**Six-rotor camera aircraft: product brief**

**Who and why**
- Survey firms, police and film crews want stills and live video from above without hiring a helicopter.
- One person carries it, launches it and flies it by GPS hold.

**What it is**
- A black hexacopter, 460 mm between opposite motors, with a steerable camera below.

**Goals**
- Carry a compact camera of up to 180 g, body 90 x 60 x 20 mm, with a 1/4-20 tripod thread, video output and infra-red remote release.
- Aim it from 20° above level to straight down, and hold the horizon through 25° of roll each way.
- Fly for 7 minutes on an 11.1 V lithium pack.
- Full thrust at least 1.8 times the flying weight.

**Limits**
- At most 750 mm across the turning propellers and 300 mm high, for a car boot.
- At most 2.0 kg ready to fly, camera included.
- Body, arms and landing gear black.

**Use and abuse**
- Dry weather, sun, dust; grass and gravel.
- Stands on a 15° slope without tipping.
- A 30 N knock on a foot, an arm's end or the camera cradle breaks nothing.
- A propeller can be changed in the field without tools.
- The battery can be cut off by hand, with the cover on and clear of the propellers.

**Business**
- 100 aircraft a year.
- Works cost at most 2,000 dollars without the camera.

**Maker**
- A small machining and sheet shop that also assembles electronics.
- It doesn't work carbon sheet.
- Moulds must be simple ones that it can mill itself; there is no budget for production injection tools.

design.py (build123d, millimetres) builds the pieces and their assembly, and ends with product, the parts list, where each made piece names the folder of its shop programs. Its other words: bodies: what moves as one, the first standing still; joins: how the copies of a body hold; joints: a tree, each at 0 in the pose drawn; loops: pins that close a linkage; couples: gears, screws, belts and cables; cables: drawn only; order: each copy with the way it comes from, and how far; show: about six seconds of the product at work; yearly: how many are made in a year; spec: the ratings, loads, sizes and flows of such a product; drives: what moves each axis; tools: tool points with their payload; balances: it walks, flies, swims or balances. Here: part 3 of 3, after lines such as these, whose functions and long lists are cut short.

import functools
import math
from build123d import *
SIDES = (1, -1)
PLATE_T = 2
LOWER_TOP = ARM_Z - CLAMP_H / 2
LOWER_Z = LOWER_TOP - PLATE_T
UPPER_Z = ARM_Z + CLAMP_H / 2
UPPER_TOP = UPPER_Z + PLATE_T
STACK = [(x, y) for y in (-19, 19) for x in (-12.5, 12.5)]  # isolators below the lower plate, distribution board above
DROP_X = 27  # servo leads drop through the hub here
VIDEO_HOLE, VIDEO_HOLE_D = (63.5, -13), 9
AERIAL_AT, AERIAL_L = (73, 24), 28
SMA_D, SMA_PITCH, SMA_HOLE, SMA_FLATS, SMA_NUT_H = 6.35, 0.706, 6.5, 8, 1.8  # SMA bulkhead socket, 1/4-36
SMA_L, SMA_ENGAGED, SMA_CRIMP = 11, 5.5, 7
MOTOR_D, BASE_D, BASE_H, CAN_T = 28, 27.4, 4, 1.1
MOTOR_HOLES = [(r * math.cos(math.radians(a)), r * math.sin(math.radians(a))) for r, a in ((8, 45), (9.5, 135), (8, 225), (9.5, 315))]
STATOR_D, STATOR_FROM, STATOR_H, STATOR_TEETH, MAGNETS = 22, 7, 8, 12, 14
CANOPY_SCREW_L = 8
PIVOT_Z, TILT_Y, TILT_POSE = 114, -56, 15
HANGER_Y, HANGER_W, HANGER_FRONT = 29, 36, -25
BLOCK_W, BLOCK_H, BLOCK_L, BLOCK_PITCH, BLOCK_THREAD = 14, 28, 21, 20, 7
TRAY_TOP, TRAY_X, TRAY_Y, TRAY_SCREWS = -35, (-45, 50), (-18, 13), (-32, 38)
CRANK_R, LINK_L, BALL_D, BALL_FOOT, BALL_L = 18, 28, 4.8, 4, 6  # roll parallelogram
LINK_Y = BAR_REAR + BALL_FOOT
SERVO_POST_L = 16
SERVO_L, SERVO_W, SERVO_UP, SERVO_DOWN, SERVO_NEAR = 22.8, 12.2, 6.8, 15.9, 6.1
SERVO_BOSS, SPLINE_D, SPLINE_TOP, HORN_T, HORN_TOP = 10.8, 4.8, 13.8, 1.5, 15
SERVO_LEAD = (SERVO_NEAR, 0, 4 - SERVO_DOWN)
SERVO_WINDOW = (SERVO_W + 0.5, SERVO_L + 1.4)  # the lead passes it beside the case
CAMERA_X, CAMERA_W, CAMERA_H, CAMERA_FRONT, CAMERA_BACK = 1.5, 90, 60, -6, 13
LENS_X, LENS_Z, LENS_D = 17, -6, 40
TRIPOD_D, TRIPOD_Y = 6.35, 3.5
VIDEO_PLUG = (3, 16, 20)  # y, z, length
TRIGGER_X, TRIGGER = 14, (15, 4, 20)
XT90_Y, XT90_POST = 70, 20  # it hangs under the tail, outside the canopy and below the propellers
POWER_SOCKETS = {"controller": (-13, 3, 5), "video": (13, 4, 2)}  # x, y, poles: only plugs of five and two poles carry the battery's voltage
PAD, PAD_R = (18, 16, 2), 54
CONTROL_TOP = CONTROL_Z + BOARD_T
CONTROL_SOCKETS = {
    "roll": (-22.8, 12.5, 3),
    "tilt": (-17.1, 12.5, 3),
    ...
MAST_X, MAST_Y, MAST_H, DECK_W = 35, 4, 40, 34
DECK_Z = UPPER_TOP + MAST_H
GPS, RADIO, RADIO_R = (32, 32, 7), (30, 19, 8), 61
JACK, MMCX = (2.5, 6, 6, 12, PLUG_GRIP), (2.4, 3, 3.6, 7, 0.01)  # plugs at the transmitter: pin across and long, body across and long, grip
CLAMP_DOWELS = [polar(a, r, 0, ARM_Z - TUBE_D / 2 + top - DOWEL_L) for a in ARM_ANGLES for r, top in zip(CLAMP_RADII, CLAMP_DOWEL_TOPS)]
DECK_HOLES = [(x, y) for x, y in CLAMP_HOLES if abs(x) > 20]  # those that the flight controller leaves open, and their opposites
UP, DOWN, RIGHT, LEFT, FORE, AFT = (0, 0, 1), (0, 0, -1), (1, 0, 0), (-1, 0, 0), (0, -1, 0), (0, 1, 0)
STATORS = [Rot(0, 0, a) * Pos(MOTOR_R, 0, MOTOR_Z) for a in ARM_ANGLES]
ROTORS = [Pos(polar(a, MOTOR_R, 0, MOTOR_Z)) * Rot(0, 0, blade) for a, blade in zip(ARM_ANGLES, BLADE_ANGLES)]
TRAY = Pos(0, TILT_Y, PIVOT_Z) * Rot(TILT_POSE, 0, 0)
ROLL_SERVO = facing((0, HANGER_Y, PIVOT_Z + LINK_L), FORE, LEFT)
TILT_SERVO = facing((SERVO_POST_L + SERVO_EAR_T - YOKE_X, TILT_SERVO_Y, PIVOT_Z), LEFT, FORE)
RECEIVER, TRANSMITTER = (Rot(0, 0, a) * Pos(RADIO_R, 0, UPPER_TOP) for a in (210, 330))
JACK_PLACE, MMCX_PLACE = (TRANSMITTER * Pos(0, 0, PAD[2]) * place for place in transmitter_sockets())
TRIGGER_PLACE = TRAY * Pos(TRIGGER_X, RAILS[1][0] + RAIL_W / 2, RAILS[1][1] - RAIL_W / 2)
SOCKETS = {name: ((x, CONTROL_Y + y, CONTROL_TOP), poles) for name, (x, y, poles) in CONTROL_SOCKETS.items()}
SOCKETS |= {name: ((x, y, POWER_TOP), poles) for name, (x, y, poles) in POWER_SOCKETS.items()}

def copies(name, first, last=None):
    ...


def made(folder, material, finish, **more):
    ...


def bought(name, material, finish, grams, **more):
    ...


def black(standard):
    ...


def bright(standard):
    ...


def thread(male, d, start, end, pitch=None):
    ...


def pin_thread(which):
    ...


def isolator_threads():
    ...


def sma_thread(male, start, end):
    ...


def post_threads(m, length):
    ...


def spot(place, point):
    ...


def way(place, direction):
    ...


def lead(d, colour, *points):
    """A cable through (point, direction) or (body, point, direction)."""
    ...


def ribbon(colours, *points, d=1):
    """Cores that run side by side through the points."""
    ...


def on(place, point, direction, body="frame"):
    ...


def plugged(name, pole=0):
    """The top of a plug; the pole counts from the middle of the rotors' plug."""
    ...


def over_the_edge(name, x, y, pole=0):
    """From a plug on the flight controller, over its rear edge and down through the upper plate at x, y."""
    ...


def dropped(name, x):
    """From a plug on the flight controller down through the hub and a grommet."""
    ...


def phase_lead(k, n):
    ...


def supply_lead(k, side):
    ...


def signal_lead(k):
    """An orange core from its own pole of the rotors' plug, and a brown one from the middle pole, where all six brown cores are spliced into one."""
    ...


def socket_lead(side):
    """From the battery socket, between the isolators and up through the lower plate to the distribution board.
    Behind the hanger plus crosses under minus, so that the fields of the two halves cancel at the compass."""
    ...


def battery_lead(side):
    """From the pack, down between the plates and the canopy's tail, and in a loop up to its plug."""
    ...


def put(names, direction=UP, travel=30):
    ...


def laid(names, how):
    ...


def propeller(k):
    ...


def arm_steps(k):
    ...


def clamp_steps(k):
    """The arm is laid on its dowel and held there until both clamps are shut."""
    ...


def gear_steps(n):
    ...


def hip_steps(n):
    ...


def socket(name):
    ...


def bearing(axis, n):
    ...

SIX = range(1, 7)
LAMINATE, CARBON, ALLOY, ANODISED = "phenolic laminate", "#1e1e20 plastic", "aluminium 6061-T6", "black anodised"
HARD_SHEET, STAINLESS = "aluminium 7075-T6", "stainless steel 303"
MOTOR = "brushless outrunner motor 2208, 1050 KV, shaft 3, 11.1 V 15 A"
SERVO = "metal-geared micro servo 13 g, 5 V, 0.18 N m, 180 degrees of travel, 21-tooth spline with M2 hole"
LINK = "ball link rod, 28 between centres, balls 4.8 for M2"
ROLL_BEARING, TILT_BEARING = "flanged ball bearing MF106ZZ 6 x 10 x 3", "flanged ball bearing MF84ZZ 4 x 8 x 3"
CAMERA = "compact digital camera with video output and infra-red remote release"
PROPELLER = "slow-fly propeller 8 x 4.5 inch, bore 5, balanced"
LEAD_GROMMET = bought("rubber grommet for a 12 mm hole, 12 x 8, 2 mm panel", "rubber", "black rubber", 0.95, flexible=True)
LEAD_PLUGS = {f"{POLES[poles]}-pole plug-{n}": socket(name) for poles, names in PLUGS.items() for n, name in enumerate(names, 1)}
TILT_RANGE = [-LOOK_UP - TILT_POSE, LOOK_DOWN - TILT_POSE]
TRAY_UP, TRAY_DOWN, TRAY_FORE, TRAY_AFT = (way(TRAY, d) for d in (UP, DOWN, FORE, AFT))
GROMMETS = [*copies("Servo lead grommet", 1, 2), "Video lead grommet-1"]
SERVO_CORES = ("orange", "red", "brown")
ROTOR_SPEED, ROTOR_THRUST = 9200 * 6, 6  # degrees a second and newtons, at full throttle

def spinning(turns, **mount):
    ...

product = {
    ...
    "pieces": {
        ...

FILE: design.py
        "Canopy post": made("canopy_post", ALLOY, ANODISED),
        "Lower plate": made("lower_plate", HARD_SHEET, ANODISED),
        "Upper plate": made("upper_plate", LAMINATE, CARBON),
        "Lower clamp": made("lower_clamp", ALLOY, ANODISED),
        "Upper clamp": made("upper_clamp", ALLOY, ANODISED),
        "Arm collar": made("arm_collar", "rubber EPDM", "black rubber"),
        "Arm plug": made("arm_plug", ALLOY, ANODISED),
        "Motor plate": made("motor_plate", HARD_SHEET, ANODISED),
        "Propeller adapter": made("propeller_adapter", ALLOY, "orange anodised"),
        "Leg": made("leg", HARD_SHEET, ANODISED),
        "Skid": made("skid", HARD_SHEET, ANODISED),
        "Leg bracket": made("leg_bracket", ALLOY, ANODISED),
        "Hanger": made("hanger", "aluminium 5052-H32", ANODISED),
        "Bearing block": made("bearing_block", ALLOY, ANODISED),
        "Cross bar": made("cross_bar", ALLOY, ANODISED),
        "Yoke arm": made("yoke_arm", HARD_SHEET, ANODISED),
        "Servo arm": made("servo_arm", HARD_SHEET, ANODISED),
        "Cheek": made("cheek", LAMINATE, CARBON),
        "Pulley cheek": made("pulley_cheek", LAMINATE, CARBON),
        "Tray": made("tray", LAMINATE, CARBON),
        "Tray rail": made("tray_rail", ALLOY, ANODISED),
        "Tray pulley": made("tray_pulley", "acetal (POM)", "black plastic"),
        "Servo pulley": made("servo_pulley", "acetal (POM)", "black plastic"),
        "Roll pin": made("roll_pin", "stainless steel 420", "stainless steel", threads=pin_thread("roll")),
        "Pulley pin": made("pulley_pin", STAINLESS, "stainless steel", threads=pin_thread("left")),
        "Tilt pin": made("tilt_pin", STAINLESS, "stainless steel", threads=pin_thread("right")),
        "Roll spacer": made("roll_spacer", STAINLESS, "stainless steel"),
        "Tilt spacer": made("tilt_spacer", STAINLESS, "stainless steel"),
        "GPS deck": made("gps_deck", LAMINATE, CARBON),
        "Battery cushion": made("battery_cushion", "foam", "dark grey foam"),
        "Distribution board": made("distribution_board", "FR4", "blue plastic"),
        "Flight controller board": made("flight_controller_board", "FR4", "green plastic"),
        "Arm tube": bought("roll-wrapped carbon tube 14 x 12, woven, cut to 170 and cross-drilled", "carbon fibre", CARBON, 10.8),
        "Propeller CCW": bought(f"{PROPELLER}, anticlockwise", "PA6-GF30", "#303236 plastic", 6.3),
        "Propeller CW": bought(f"{PROPELLER}, clockwise", "PA6-GF30", "#303236 plastic", 6.3),
        "Motor base": bought(MOTOR, ALLOY, "gold anodised", 5.5, threads=[thread(False, 3, (x, y, 0), (x, y, BASE_H)) for x, y in MOTOR_HOLES]),
        "Motor stator": bought(MOTOR, "electrical steel", "steel", 10),
        "Motor windings": bought(MOTOR, "copper", "copper", 9),
        "Motor bearing": bought(MOTOR, "bearing steel", "steel", 0.8),
        "Motor shaft": bought(MOTOR, "hardened steel", "steel", 2.2),
        "Motor circlip": bought(MOTOR, "spring steel", "blackened steel", 0.06),
        "Motor cap": bought(MOTOR, ALLOY, "gold anodised", 2.7),
        "Motor can": bought(MOTOR, "steel", "black paint", 9.4),
        "Motor magnets": bought(MOTOR, "neodymium", "nickel", 6.5),
        "Propeller ring": bought("O-ring 12 x 2.5 EPDM 70, stretched over the propeller", "rubber EPDM", "black rubber", 0.25),
        "Keeper ring": bought("slit grip ring for a plain 3 mm shaft, 4.4 x 1", "stainless spring steel 301", "stainless steel", 0.06),
        "Servo case": bought(SERVO, "PA6-GF30", "black plastic", 12.7),
        "Servo output": bought(SERVO, "brass", "brass", 0.7, threads=[thread(False, 2, (0, 0, SPLINE_TOP), (0, 0, SPLINE_TOP - 5.5))]),
        "Servo horn": bought("servo horn, 21-tooth spline, hole at 18", "acetal (POM)", "black plastic", 0.4),
        "Servo post": bought("hexagon standoff M2 x 16, female-female, 4 across flats", "aluminium", ANODISED, 0.6, threads=post_threads(2, SERVO_POST_L)),
        "Roll link": bought(LINK, "PA6", "black plastic", 0.8),
        "Link ball": bought(LINK, "brass", "brass", 0.5),
        "Roll bearing outer ring": bought(ROLL_BEARING, "bearing steel", "steel", 0.55),
        "Roll bearing inner ring": bought(ROLL_BEARING, "bearing steel", "steel", 0.3),
        "Tilt bearing outer ring": bought(TILT_BEARING, "bearing steel", "steel", 0.4),
        "Tilt bearing inner ring": bought(TILT_BEARING, "bearing steel", "steel", 0.2),
        "Pulley dowel": bought("grooved pin DIN 1473 2 x 6", "steel", "steel", 0.15),
        "Servo lead grommet": LEAD_GROMMET,
        "Video lead grommet": LEAD_GROMMET,
        "Belt": bought("timing belt round-tooth 2 mm, 3 wide, endless, 200 long, 100 teeth", "rubber", "black rubber", 0.8, flexible=True),
        "Mount isolator": bought("rubber buffer mount 8 x 8 M3, stud 12 mm and tapped hole", "rubber", "black rubber", 1.9, threads=isolator_threads()),
        "Controller damper": bought("silicone gel damping pad 8 x 8 x 8, E 38 kPa, self-adhesive on both faces", "silicone", "light blue rubber", 0.54),
        "Camera body": bought(CAMERA, "aluminium", "#96969c paint", 132, threads=[thread(False, TRIPOD_D, (LENS_X, TRIPOD_Y, TRAY_TOP), (LENS_X, TRIPOD_Y, TRAY_TOP + 6), 1.27)]),
        "Camera top": bought(CAMERA, "ABS", "black plastic", 3),
        "Camera lens": bought(CAMERA, "aluminium", "chrome", 5),
        "Camera pad": bought("self-adhesive foam strip 6 x 3, 60 long", "foam", "black foam", 0.1),
        "Tripod screw": bought("camera screw 1/4-20 x 6.5, slotted", "stainless steel", "stainless steel", 3.5, threads=[thread(True, TRIPOD_D, (0, 0, 0), (0, 0, -6.5), 1.27)]),
        "Camera tie": bought("cable tie 7.6 x 250, nylon, releasable", "PA6", "black plastic", 2.6, flexible=True),
        "Video plug": bought("plug of the camera's video lead", "PVC", "black plastic", 2),
        "Video jack": bought("2.5 mm jack plug of the camera's video lead", "PVC", "black plastic", 0.8),
        "Shutter trigger": bought("infra-red shutter trigger 5 V, self-adhesive", "ABS", "black plastic", 2),
        "Speed controller": bought("brushless speed controller 20 A, 2 to 4 cells, for multirotors", "FR4", "#2a3f8f plastic", 14),
        "Cable tie": bought("cable tie 2.5 x 100, nylon, 80 N", "PA6", "black plastic", 0.3, flexible=True),
        "Lead tie": bought("small nylon cable tie, 2.5 wide, cut short", "PA6", "black plastic", 0.15),
        "Foam pad": bought("double-sided foam pad 18 x 16 x 2", "foam", "dark grey foam", 0.1),
        "Battery": bought("lithium polymer battery 3S 11.1 V 4000 mAh 25C, with balance lead", "lithium polymer", "#2f5fb0 plastic", 310),
        "Battery strap": bought("hook-and-loop battery strap 16 x 200", "fabric", "red fabric", 4, flexible=True),
        "Battery socket": bought("XT90E-M connector, male, with panel flange, 90 A", "PA6", "yellow plastic", 10),
        "Battery plug": bought("XT90 connector, female, 90 A, on the battery's leads", "PA6", "yellow plastic", 7.5),
        "Socket post": bought("hexagon standoff M3 x 20, female-female, 5.5 across flats, aluminium", "aluminium", ANODISED, 1.1, threads=post_threads(3, XT90_POST)),
        "Two-pole socket": bought("JST PH socket B2B-PH-K", "PA6", "white plastic", 0.15),
        "Two-pole plug": bought("JST PH plug PHR-2", "PA6", "white plastic", 0.07),
        "Three-pole socket": bought("JST PH socket B3B-PH-K", "PA6", "white plastic", 0.2),
        "Three-pole plug": bought("JST PH plug PHR-3", "PA6", "white plastic", 0.1),
        "Four-pole socket": bought("JST PH socket B4B-PH-K", "PA6", "white plastic", 0.25),
        "Four-pole plug": bought("JST PH plug PHR-4", "PA6", "white plastic", 0.15),
        "Five-pole socket": bought("JST PH socket B5B-PH-K", "PA6", "white plastic", 0.3),
        "Five-pole plug": bought("JST PH plug PHR-5", "PA6", "white plastic", 0.17),
        "Six-pole socket": bought("JST PH socket B6B-PH-K", "PA6", "white plastic", 0.35),
        "Six-pole plug": bought("JST PH plug PHR-6", "PA6", "white plastic", 0.2),
        "Seven-pole socket": bought("JST PH socket B7B-PH-K", "PA6", "white plastic", 0.4),
        "Seven-pole plug": bought("JST PH plug PHR-7", "PA6", "white plastic", 0.23),
        "GPS mast": bought("hexagon standoff M3 x 40, female-female, 5.5 across flats, nylon", "PA6", "black plastic", 1, threads=post_threads(3, MAST_H)),
        "GPS module": bought("GPS module with patch aerial and I2C compass, 5 V", "ceramic", "#c9b79c plastic", 16),
        "Receiver": bought("radio control receiver 2.4 GHz, 8 channels, with voltage telemetry, 5 V", "ABS", "dark grey plastic", 8),
        "Video transmitter": bought("video transmitter 5.8 GHz 200 mW, 12 V 2 W, with 2.5 mm jack and MMCX sockets", "aluminium", "aluminium", 14),
        "Aerial plug": bought("MMCX plug of the aerial's coaxial lead", "brass", "gold", 0.5),
        "Aerial socket": bought("SMA bulkhead socket 1/4-36 of the aerial's coaxial lead", "brass", "gold", 3, threads=sma_thread(True, 0, -SMA_L)),

        "Aerial nut": bought("panel nut 1/4-36 for an SMA socket", "brass", "gold", 0.35, threads=sma_thread(False, 0, SMA_NUT_H)),
        "Video aerial": bought("whip aerial 5.8 GHz with SMA plug", "TPE", "black plastic", 3, threads=sma_thread(False, 0, -SMA_ENGAGED)),
        "Canopy screw": bought("hexagon screw M4 x 8 with acorn head", "stainless steel", "stainless steel", 2.6, threads=[thread(True, 4, (0, 0, 0), (0, 0, -CANOPY_SCREW_L))]),
        # Each screw in tapped metal and each plain nut takes a drop of thread locker, which is not listed as a join
        "Clamp screw": black("ISO7380 M2.5x14"),
        **{name: black("ISO7380 M2.5x6") for name in ("Plug screw", "Post screw", "Deck screw", "Bracket screw")},
        **{name: black("ISO7380 M2.5x8") for name in ("Block screw", "Yoke screw", "Cheek screw", "Tray screw")},
        **{name: black("ISO7380 M3x8") for name in ("Black adapter screw", "Socket screw")},
        **{name: bright("ISO7380 M3x8") for name in ("Bright adapter screw", "Mast screw")},  # no magnetic steel beside the compass
        **{name: bright("ISO4032 M3") for name in ("Board spacer", "Board nut")},  # plain nuts, which don't wind the rubber up
        **{name: bright("ISO2338 2x6") for name in ("Clamp dowel", "Yoke dowel")},
        **{name: bright("ISO7045 M2x6") for name in ("Tongue screw", "Tilt servo screw")},
        **{name: bright("ISO7045 M2x5") for name in ("Roll servo screw", "Horn screw")},
        "Hanger screw": black("ISO7380 M3x6"),
        "Flush cheek screw": black("ISO10642 M2.5x8"),
        "Motor screw": black("ISO7380 M3x5"),
        "Skid screw": black("ISO7380 M2.5x10"),
        "Skid nut": black("ISO10511 M2.5"),
        "Tilt washer": bright("ISO7089 M2.5"),
        "Tilt nut": bright("ISO4032 M2.5"),
        "Leg screw": bright("ISO7045 M3x12"),
        "Leg nut": black("ISO10511 M3"),
        "Pulley screw": bright("ISO7045 M2x8"),
        "Ball screw": bright("ISO7045 M2x10"),
        "Ball nut": bright("ISO10511 M2"),
        "Roll nut": black("ISO10511 M4"),
    },
    "bodies": {
        "frame": ["Lower plate-1"],
        **{f"rotor {k}": [f"{name}-{k}" for name in ("Motor shaft", "Motor circlip", "Motor cap", "Motor can", "Motor magnets", "Propeller adapter", "Bright adapter screw",
                                                     "Black adapter screw", "Propeller ring", "Keeper ring")] + [propeller(k)] for k in SIX},
        "yoke": ["Cross bar-1", "Yoke arm-1", "Servo arm-1", "Roll pin-1", "Roll spacer-1", "Roll nut-1", "Servo case-2", "Link ball-2", "Ball screw-2", "Belt-1", *copies("Yoke screw", 1, 2), *copies("Yoke dowel", 1, 4),
                 *copies("Roll bearing inner ring", 1, 2), *copies("Tilt bearing outer ring", 1, 2), *copies("Servo post", 1, 2), *copies("Tilt servo screw", 1, 4)],
        "tray": ["Tray-1", "Tray pulley-1", "Pulley dowel-1", "Pulley pin-1", "Tilt pin-1", "Camera body-1", "Camera top-1", "Camera lens-1", "Tripod screw-1", "Camera tie-1",
                 "Camera pad-1", "Video plug-1", "Shutter trigger-1", "Cheek-1", "Pulley cheek-1", *copies("Tray rail", 1, 2), *copies("Tray screw", 1, 2),
                 *copies("Cheek screw", 1, 2), *copies("Flush cheek screw", 1, 2),
                 *copies("Tilt washer", 1, 2), *copies("Tilt nut", 1, 2), *copies("Tilt bearing inner ring", 1, 2), *copies("Tilt spacer", 1, 2)],
        "servo pulley": ["Servo output-2", "Servo pulley-1", "Pulley screw-1"],
        "roll horn": ["Servo output-1", "Servo horn-1", "Horn screw-1", "Link ball-1", "Ball screw-1", "Ball nut-1"],
        "roll link": ["Roll link-1"],
    },
    "joins": [
        # Each tube is squeezed in two split clamps, which their screws draw shut; these are not listed as joins
        *[[f"Clamp dowel-{n}", f"Lower clamp-{n}", "glue"] for n in range(1, len(CLAMP_DOWELS) + 1)],  # retaining compound
        *[[name, "Cross bar-1", "glue"] for name in copies("Yoke dowel", 1, 4)],
        *[[f"Arm collar-{k}", f"Arm tube-{k}", "press"] for k in SIX],
        *[[f"Keeper ring-{k}", f"Motor shaft-{k}", "press"] for k in SIX],  # it grips by its own spring
        # Pads, cushion and trigger are self-adhesive; ties close by their ratchets, the strap by hook and loop
        *[[f"Foam pad-{k}", other, "glue"] for k in SIX for other in ("Lower plate-1", f"Speed controller-{k}")],
        *[[f"Cable tie-{k}", f"Speed controller-{k}", "tie"] for k in SIX],
        *[[f"Foam pad-{n}", other, "glue"] for n, pair in ((7, ("Upper plate-1", "Receiver-1")), (8, ("Upper plate-1", "Video transmitter-1")), (9, ("GPS deck-1", "GPS module-1"))) for other in pair],
        *[[name, other, "glue"] for name in copies("Controller damper", 1, 4) for other in ("Upper plate-1", "Flight controller board-1")],
        *[[socket(name), "Distribution board-1" if name in POWER_SOCKETS else "Flight controller board-1", "solder"] for name in SOCKETS],
        # The plugs, here and at battery, camera and transmitter, hold by their contacts and pull out by hand
        *[[*pair, "press"] for pair in LEAD_PLUGS.items()],
        *[[name, "Video transmitter-1", "press"] for name in ("Video jack-1", "Aerial plug-1")],
        ["Battery plug-1", "Battery socket-1", "press"],
        ["Battery cushion-1", "Upper plate-1", "glue"],
        ["Battery strap-1", "Battery-1", "tie"],
        ["Battery strap-1", "Upper plate-1", "tie"],
        *[[f"Roll bearing outer ring-{n}", "Bearing block-1", "glue"] for n in (1, 2)],  # retaining compound
        *[[f"Tilt bearing outer ring-{n}", seat, "glue"] for n, seat in enumerate(("Yoke arm-1", "Servo arm-1"), 1)],
        *[["Pulley dowel-1", other, "press"] for other in ("Tray pulley-1", "Pulley cheek-1")],
        *[[name, "Lower plate-1", "snap"] for name in GROMMETS],
        ["Camera tie-1", "Camera body-1", "tie"],
        ["Video plug-1", "Camera body-1", "press"],
        *[[name, "Tray rail-2", "glue"] for name in ("Shutter trigger-1", "Camera pad-1")],
    ],
    "joints": [
        *[{"name": f"rotor {k}", "type": "hinge", "on": "frame", "moves": f"rotor {k}", "at": spot(ROTORS[k - 1], (0, 0, STATOR_FROM + STATOR_H / 2)), "axis": UP} for k in SIX],
        {"name": "roll", "type": "hinge", "on": "frame", "moves": "yoke", "at": [0, HANGER_Y - BLOCK_L / 2, PIVOT_Z], "axis": AFT, "range": [-30, 30]},
        {"name": "tilt", "type": "hinge", "on": "yoke", "moves": "tray", "at": [0, TILT_Y, PIVOT_Z], "axis": RIGHT, "range": TILT_RANGE},
        {"name": "servo pulley", "type": "hinge", "on": "yoke", "moves": "servo pulley", "at": spot(TILT_SERVO, (0, 0, SERVO_BOSS)), "axis": RIGHT},
        {"name": "roll horn", "type": "hinge", "on": "frame", "moves": "roll horn", "at": spot(ROLL_SERVO, (0, 0, SERVO_BOSS)), "axis": AFT},
        {"name": "roll link", "type": "hinge", "on": "roll horn", "moves": "roll link", "at": [CRANK_R, LINK_Y, PIVOT_Z + LINK_L], "axis": AFT},  # a ball that works in one plane
    ],
    "loops": [{"between": ["roll link", "yoke"], "type": "ball", "at": [CRANK_R, LINK_Y, PIVOT_Z], "axis": AFT}],
    "couples": [{"follows": "servo pulley", "drive": "tilt", "between": ["Servo pulley-1", "Tray pulley-1"], "belt": "Belt-1"}],
    "drives": [
        *[{"joint": f"rotor {k}", "by": [f"Motor windings-{k}", f"Motor magnets-{k}"], "rated": 0.09, "peak": 0.13, "speed": ROTOR_SPEED} for k in SIX],
        {"joint": "roll", "by": ["Servo case-1", "Servo output-1"], "rated": 0.06, "peak": 0.18, "speed": 300},
        {"joint": "tilt", "by": ["Servo case-2", "Servo output-2"], "rated": 0.09, "peak": 0.27, "speed": 300},
    ],
    "tools": [{"on": "Tray-1", "at": spot(TRAY, (CAMERA_X, TRIPOD_Y, TRAY_TOP + CAMERA_H / 2)), "payload_kg": 0.18}],
    "balances": True,  # it flies
    # Battery rail, 11.1 V, 62 A at full throttle, 90 A peak: battery > XT90 under the tail (the stop: plugged in last, pulled by hand with the canopy on) > 12 AWG pair
    #   > distribution board > a 20 A fuse and a 16 AWG pair to each speed controller > three phase leads through each tube to its motor (10 A, 15 A peak);
    #   a 0.5 A fuse > two-pole lead > video transmitter (0.2 A); a 3 A fuse > five-pole lead, two contacts each for plus and minus and an empty one between > flight controller (1 A).
    #   Neither the pack nor the speed controllers cut out at low voltage, which would drop the aircraft. The flight controller measures it, sounds its buzzer
    #   from 10.5 V and lands at 9.9 V; the receiver sends the same reading to the pilot's handset. The buzzer also tells of arming.
    #   The pack's balance lead and the bullet plugs of the phase leads are not drawn
    # 5 V flight rail, 0.3 A: the flight controller's first step-down converter > its 3.3 V regulator, receiver, GPS and compass, each by its own lead.
    # 5 V mount rail, 2 A: a 1.5 A fuse > its second converter > roll and tilt servos (0.8 A each at stall) and shutter trigger, each by its own lead.
    # 3.3 V rail, 0.1 A: the flight controller's regulator > processor, gyros, accelerometers, barometer and buzzer.
    # Signals: six pulse leads from one seven-pole plug, its middle pole their common ground, to the speed controllers, which stop their motors when disarmed; camera > video lead > 5.8 GHz transmitter > coaxial lead > aerial.
    "cables": [
        *[phase_lead(k, n) for k in range(6) for n in (-1, 0, 1)],
        *[supply_lead(k, side) for k in range(6) for side in SIDES],
        *[core for k in range(6) for core in signal_lead(k)],
        *[core(side) for core in (battery_lead, socket_lead) for side in SIDES],
        *ribbon(("red", "red", "black", "black"), *over_the_edge("power", -16, 3), (plugged("controller")[0], DOWN)),
        # The shutter, tilt and video leads each lie in a loop under the hub, over 10 % longer than roll and tilt together ask
        *ribbon(SERVO_CORES, *dropped("shutter", DROP_X), ((30, 21, 158), (0.4, 1, -0.2)), ((40, 20, 153), (0, -1, -0.3)), ((DROP_X + 8, -10, 142), (0, -0.8, -0.8)),
                ((DROP_X + 12, -26, 126), (-0.2, -1, -0.4)), on(TRIGGER_PLACE, (TRIGGER[0] / 2, TRIGGER[1] / 2, 8), LEFT, "tray")),
        *ribbon(SERVO_CORES, *dropped("roll", -DROP_X - 1), ((-25, 20, 158), AFT), ((-21, 37, 150), (0.3, 0.6, -1)), (spot(ROLL_SERVO, SERVO_LEAD), RIGHT)),
        *ribbon(SERVO_CORES, *dropped("tilt", -DROP_X + 1), ((-38, -9, 158), (-1, -0.8, -0.5)), ((-46, -12, 146), DOWN), ("yoke", (-23, 6, PIVOT_Z + 14), (0.6, 0.3, -1)),
                ("yoke", spot(TILT_SERVO, SERVO_LEAD), AFT)),
        *ribbon((*SERVO_CORES, "white"), plugged("receiver"), ((-32, -44, CONTROL_TOP + 16), (-1, 0.6, 0)), on(RECEIVER, (-10, 0, PAD[2] + RADIO[2]), DOWN)),
        # The GPS lead, from pin 1 of its socket: SDA, SCL, serial in, serial out, ground, 5 V
        *ribbon(("blue", "yellow", "green", "white", "black", "red"), plugged("gps"), ((20, -32, DECK_Z - 8), (-0.4, 0.3, 1)), ((8, MAST_Y - GPS[1] / 2, DECK_Z + PLATE_T + PAD[2] + 1.5), AFT)),
        *ribbon(("black", "red"), plugged("video"), ((20, 1, UPPER_TOP + 3), (0.5, -0.2, 1)), ((32, -8, UPPER_TOP + 8), (1, -1, 0)), on(TRANSMITTER, (-RADIO[0] / 2, 6, PAD[2] + 4), RIGHT)),
        lead(1.4, "black", on(MMCX_PLACE, (0, 0, MMCX[3]), UP), ((76, -2, UPPER_TOP + 7), AFT), ((68.5, 21, UPPER_TOP + 3), (-0.2, 0.6, -0.8)), ((70, 23.5, UPPER_Z - 3), (0.5, 0.2, -1)),
             ((*AERIAL_AT, LOWER_TOP + SMA_CRIMP), DOWN)),
        lead(2.8, "black", on(TRAY, (CAMERA_X + CAMERA_W / 2 + VIDEO_PLUG[2], *VIDEO_PLUG[:2]), RIGHT, "tray"), ((77, -46, 129), AFT), ((67, -12, 133), (-0.2, 0.9, 0.25)),
             ((54, 17, 146), (-0.8, 0, 0.6)), ((45, 0, 154), (0, -1, 0.1)), ((55, -14, 156), (1, -0.1, 0.2)), ((*VIDEO_HOLE, LOWER_Z - 3), UP),
             ((*VIDEO_HOLE, UPPER_TOP + 22), UP), ((56.4, -20.8, UPPER_TOP + 32.5), (-0.9, -1, 0)), on(JACK_PLACE, (0, 0, JACK[3]), DOWN)),
    ],
    "order": [
        *[{"group": f"arm {k}", "steps": arm_steps(k)} for k in SIX],
        *[{"group": f"clamp {n}", "steps": [{"put": [f"Lower clamp-{n}"]}, put(f"Clamp dowel-{n}", DOWN)]} for n in range(1, len(CLAMP_DOWELS) + 1)],
        *[{"group": f"gear {n}", "steps": gear_steps(n)} for n in (1, 2)],
        {"group": "tray", "steps": [
            {"put": ["Tray rail-1"]}, put("Tray-1", TRAY_DOWN), put(copies("Tray screw", 1, 2), TRAY_DOWN),
            put("Cheek-1", RIGHT), put("Cheek screw-1", RIGHT), put("Tray rail-2", TRAY_AFT), put("Cheek screw-2", RIGHT),
            put("Pulley cheek-1", LEFT), put(copies("Flush cheek screw", 1, 2), LEFT), put("Tray pulley-1", LEFT), put("Pulley dowel-1", LEFT), put("Camera pad-1", TRAY_FORE)]},
        {"group": "tilt drive", "steps": [
            {"put": ["Servo case-2", "Servo output-2"]}, put("Servo pulley-1", LEFT), put("Pulley screw-1", LEFT),
            put(copies("Servo post", 1, 2), LEFT), put(["Tilt servo screw-1", "Tilt servo screw-3"], RIGHT)]},
        {"group": "servo arm", "steps": [{"put": ["Servo arm-1"]}, put(bearing("Tilt", 2), RIGHT), put("Pulley pin-1", LEFT), put("Tilt spacer-2", RIGHT)]},
        {"group": "yoke", "steps": [
            {"put": ["Cross bar-1"]}, put(copies("Yoke dowel", 1, 2), RIGHT), put(copies("Yoke dowel", 3, 4), LEFT), put("Yoke arm-1", RIGHT), put("Yoke screw-1", RIGHT), put(bearing("Tilt", 1), LEFT),
            put("Tilt pin-1", RIGHT), put("Tilt spacer-1", LEFT), put("@tray", LEFT, 20), put("Tilt washer-1", LEFT, 15), put("Tilt nut-1", LEFT, 15),
            laid(["Belt-1"], "threaded"),  # over the cross bar's free end, and over the pulley's flange
            put("@servo arm", LEFT), put("Yoke screw-2", LEFT), put("Tilt washer-2", RIGHT, 15), put("Tilt nut-2", RIGHT, 15),
            put("@tilt drive", RIGHT), put(["Tilt servo screw-2", "Tilt servo screw-4"], LEFT)]},
        {"group": "linkage", "steps": [{"put": ["Servo horn-1"]}, put(["Roll link-1", *copies("Link ball", 1, 2)], FORE), put("Ball screw-1", FORE), put("Ball nut-1", AFT)]},
        {"group": "mount", "steps": [
            {"put": ["Hanger-1"]}, put("Bearing block-1", FORE), put(copies("Block screw", 1, 2), AFT), put(bearing("Roll", 1), FORE), put(bearing("Roll", 2), AFT),
            {"put": ["Servo case-1", "Servo output-1"], "path": [[(SERVO_WINDOW[1] - SERVO_L) / 2 - 0.1, 0, 0], [0, -60, 0]]},  # against the window's far end, while its lead passes
            put(copies("Roll servo screw", 1, 2), FORE), put("@linkage", FORE), put("Horn screw-1", FORE),
            put("Roll pin-1", AFT, 50), put("Roll spacer-1", FORE), put("@yoke", FORE, 80), put("Roll nut-1", FORE, 12), put("Ball screw-2", AFT)]},
        {"group": "distribution board", "steps": [{"put": ["Distribution board-1"]}, put([socket(name) for name in POWER_SOCKETS])]},
        {"group": "flight controller", "steps": [{"put": ["Flight controller board-1"]}, put([socket(name) for name in CONTROL_SOCKETS])]},
        {"group": "upper plate", "steps": [
            {"put": ["Upper plate-1"]}, put(copies("Canopy post", 1, 2)), put(copies("Post screw", 1, 4), DOWN), put(copies("GPS mast", 1, 2)), put(copies("Mast screw", 1, 2), DOWN)]},
        {"put": ["Lower plate-1"]}, put(GROMMETS), put("Aerial socket-1"), put("Aerial nut-1", DOWN),
        *[put(f"@clamp {n}") for n in range(1, len(CLAMP_DOWELS) + 1)], *[step for k in SIX for step in clamp_steps(k)],
        put(copies("Leg bracket", 1, 4), DOWN), put(copies("Bracket screw", 1, 8)),
        put(copies("Socket post", 1, 2), DOWN), put(copies("Socket screw", 1, 2)),
        *[step for n in range(1, len(STACK) + 1) for step in (put(f"Mount isolator-{n}", DOWN), put(f"Board spacer-{n}"))],
        # The speed controllers' supply leads are soldered to the board and trimmed on the bench; the pads stay open from below for a repair
        put(copies("Foam pad", 1, 6)), put("@distribution board"), put(copies("Speed controller", 1, 6)), put(copies("Board nut", 1, 4)),
        put("Battery socket-1", DOWN), put(copies("Socket screw", 3, 4), DOWN),
        *hip_steps(1), *hip_steps(2),
        put("@mount", DOWN), put(copies("Hanger screw", 1, 4), DOWN, 70),
        laid(copies("Cable tie", 1, 6) + copies("Lead tie", 1, 3), "tied"),
        put("@upper plate"), put(copies("Deck screw", 1, len(DECK_HOLES))),
        put(copies("Controller damper", 1, 4)), put("@flight controller"),
        put(copies("Foam pad", 7, 8)), put(["Receiver-1", "Video transmitter-1"]),
        put(list(LEAD_PLUGS)), put("Video jack-1"), put("Aerial plug-1", way(MMCX_PLACE, UP)), put("Video aerial-1", DOWN),
        put("Battery cushion-1"), put("GPS deck-1"), put(copies("Mast screw", 3, 4)), put("Foam pad-9"), put("GPS module-1"),
        {"put": ["Battery-1"], "path": [[0, 0, 3], [0, 90, 0]]}, laid(["Battery strap-1"], "threaded"),
        {"put": ["Camera body-1", "Camera top-1", "Camera lens-1"], "path": [[7 * v for v in TRAY_UP], [80 * v for v in TRAY_FORE]]},
        {"put": ["Shutter trigger-1"], "path": [[20 * v for v in TRAY_AFT], [120, 0, 0]]},
        put("Tripod screw-1", TRAY_DOWN), laid(["Camera tie-1"], "tied"), put("Video plug-1", RIGHT, 8),
        put("Canopy-1", UP, 100), put("Canopy screw-1", FORE), put("Canopy screw-2", AFT),
        put(copies("Propeller adapter", 1, 6)),
        *[put(f"{kind} adapter screw-{k}", way(ROTORS[k - 1], d), 12) for k in SIX for kind, d in (("Bright", AFT), ("Black", FORE))],
        put(copies("Keeper ring", 1, 6)), put([propeller(k) for k in SIX]),
        laid(copies("Propeller ring", 1, 6), "wound"),  # hooked on one screw, stretched over the blade roots and hooked on the other
        put("Battery plug-1", DOWN),  # last of all, from outside
    ],
    "show": [
        {"move": spinning(1, tilt=TILT_RANGE[0]), "seconds": 1, "steady": True},
        {"move": spinning(4, tilt=TILT_RANGE[1]), "seconds": 1.5, "steady": True},
        {"move": spinning(7, tilt=20, roll=25), "seconds": 1.3, "steady": True},
        {"move": spinning(10, roll=-25), "seconds": 1.3, "steady": True},
        {"move": spinning(12, tilt=0, roll=0), "seconds": 1, "steady": True},
    ],
    "spec": {
        "grams": 1550, "volts": 11.1, "mates": [["Camera body-1", "1/4-20"]],
        "loads": [{"on": f"Motor plate-{k}", "newtons": ROTOR_THRUST, "way": UP, "at": spot(STATORS[k - 1], (0, 0, 0))} for k in (1, 4)],
    },
}
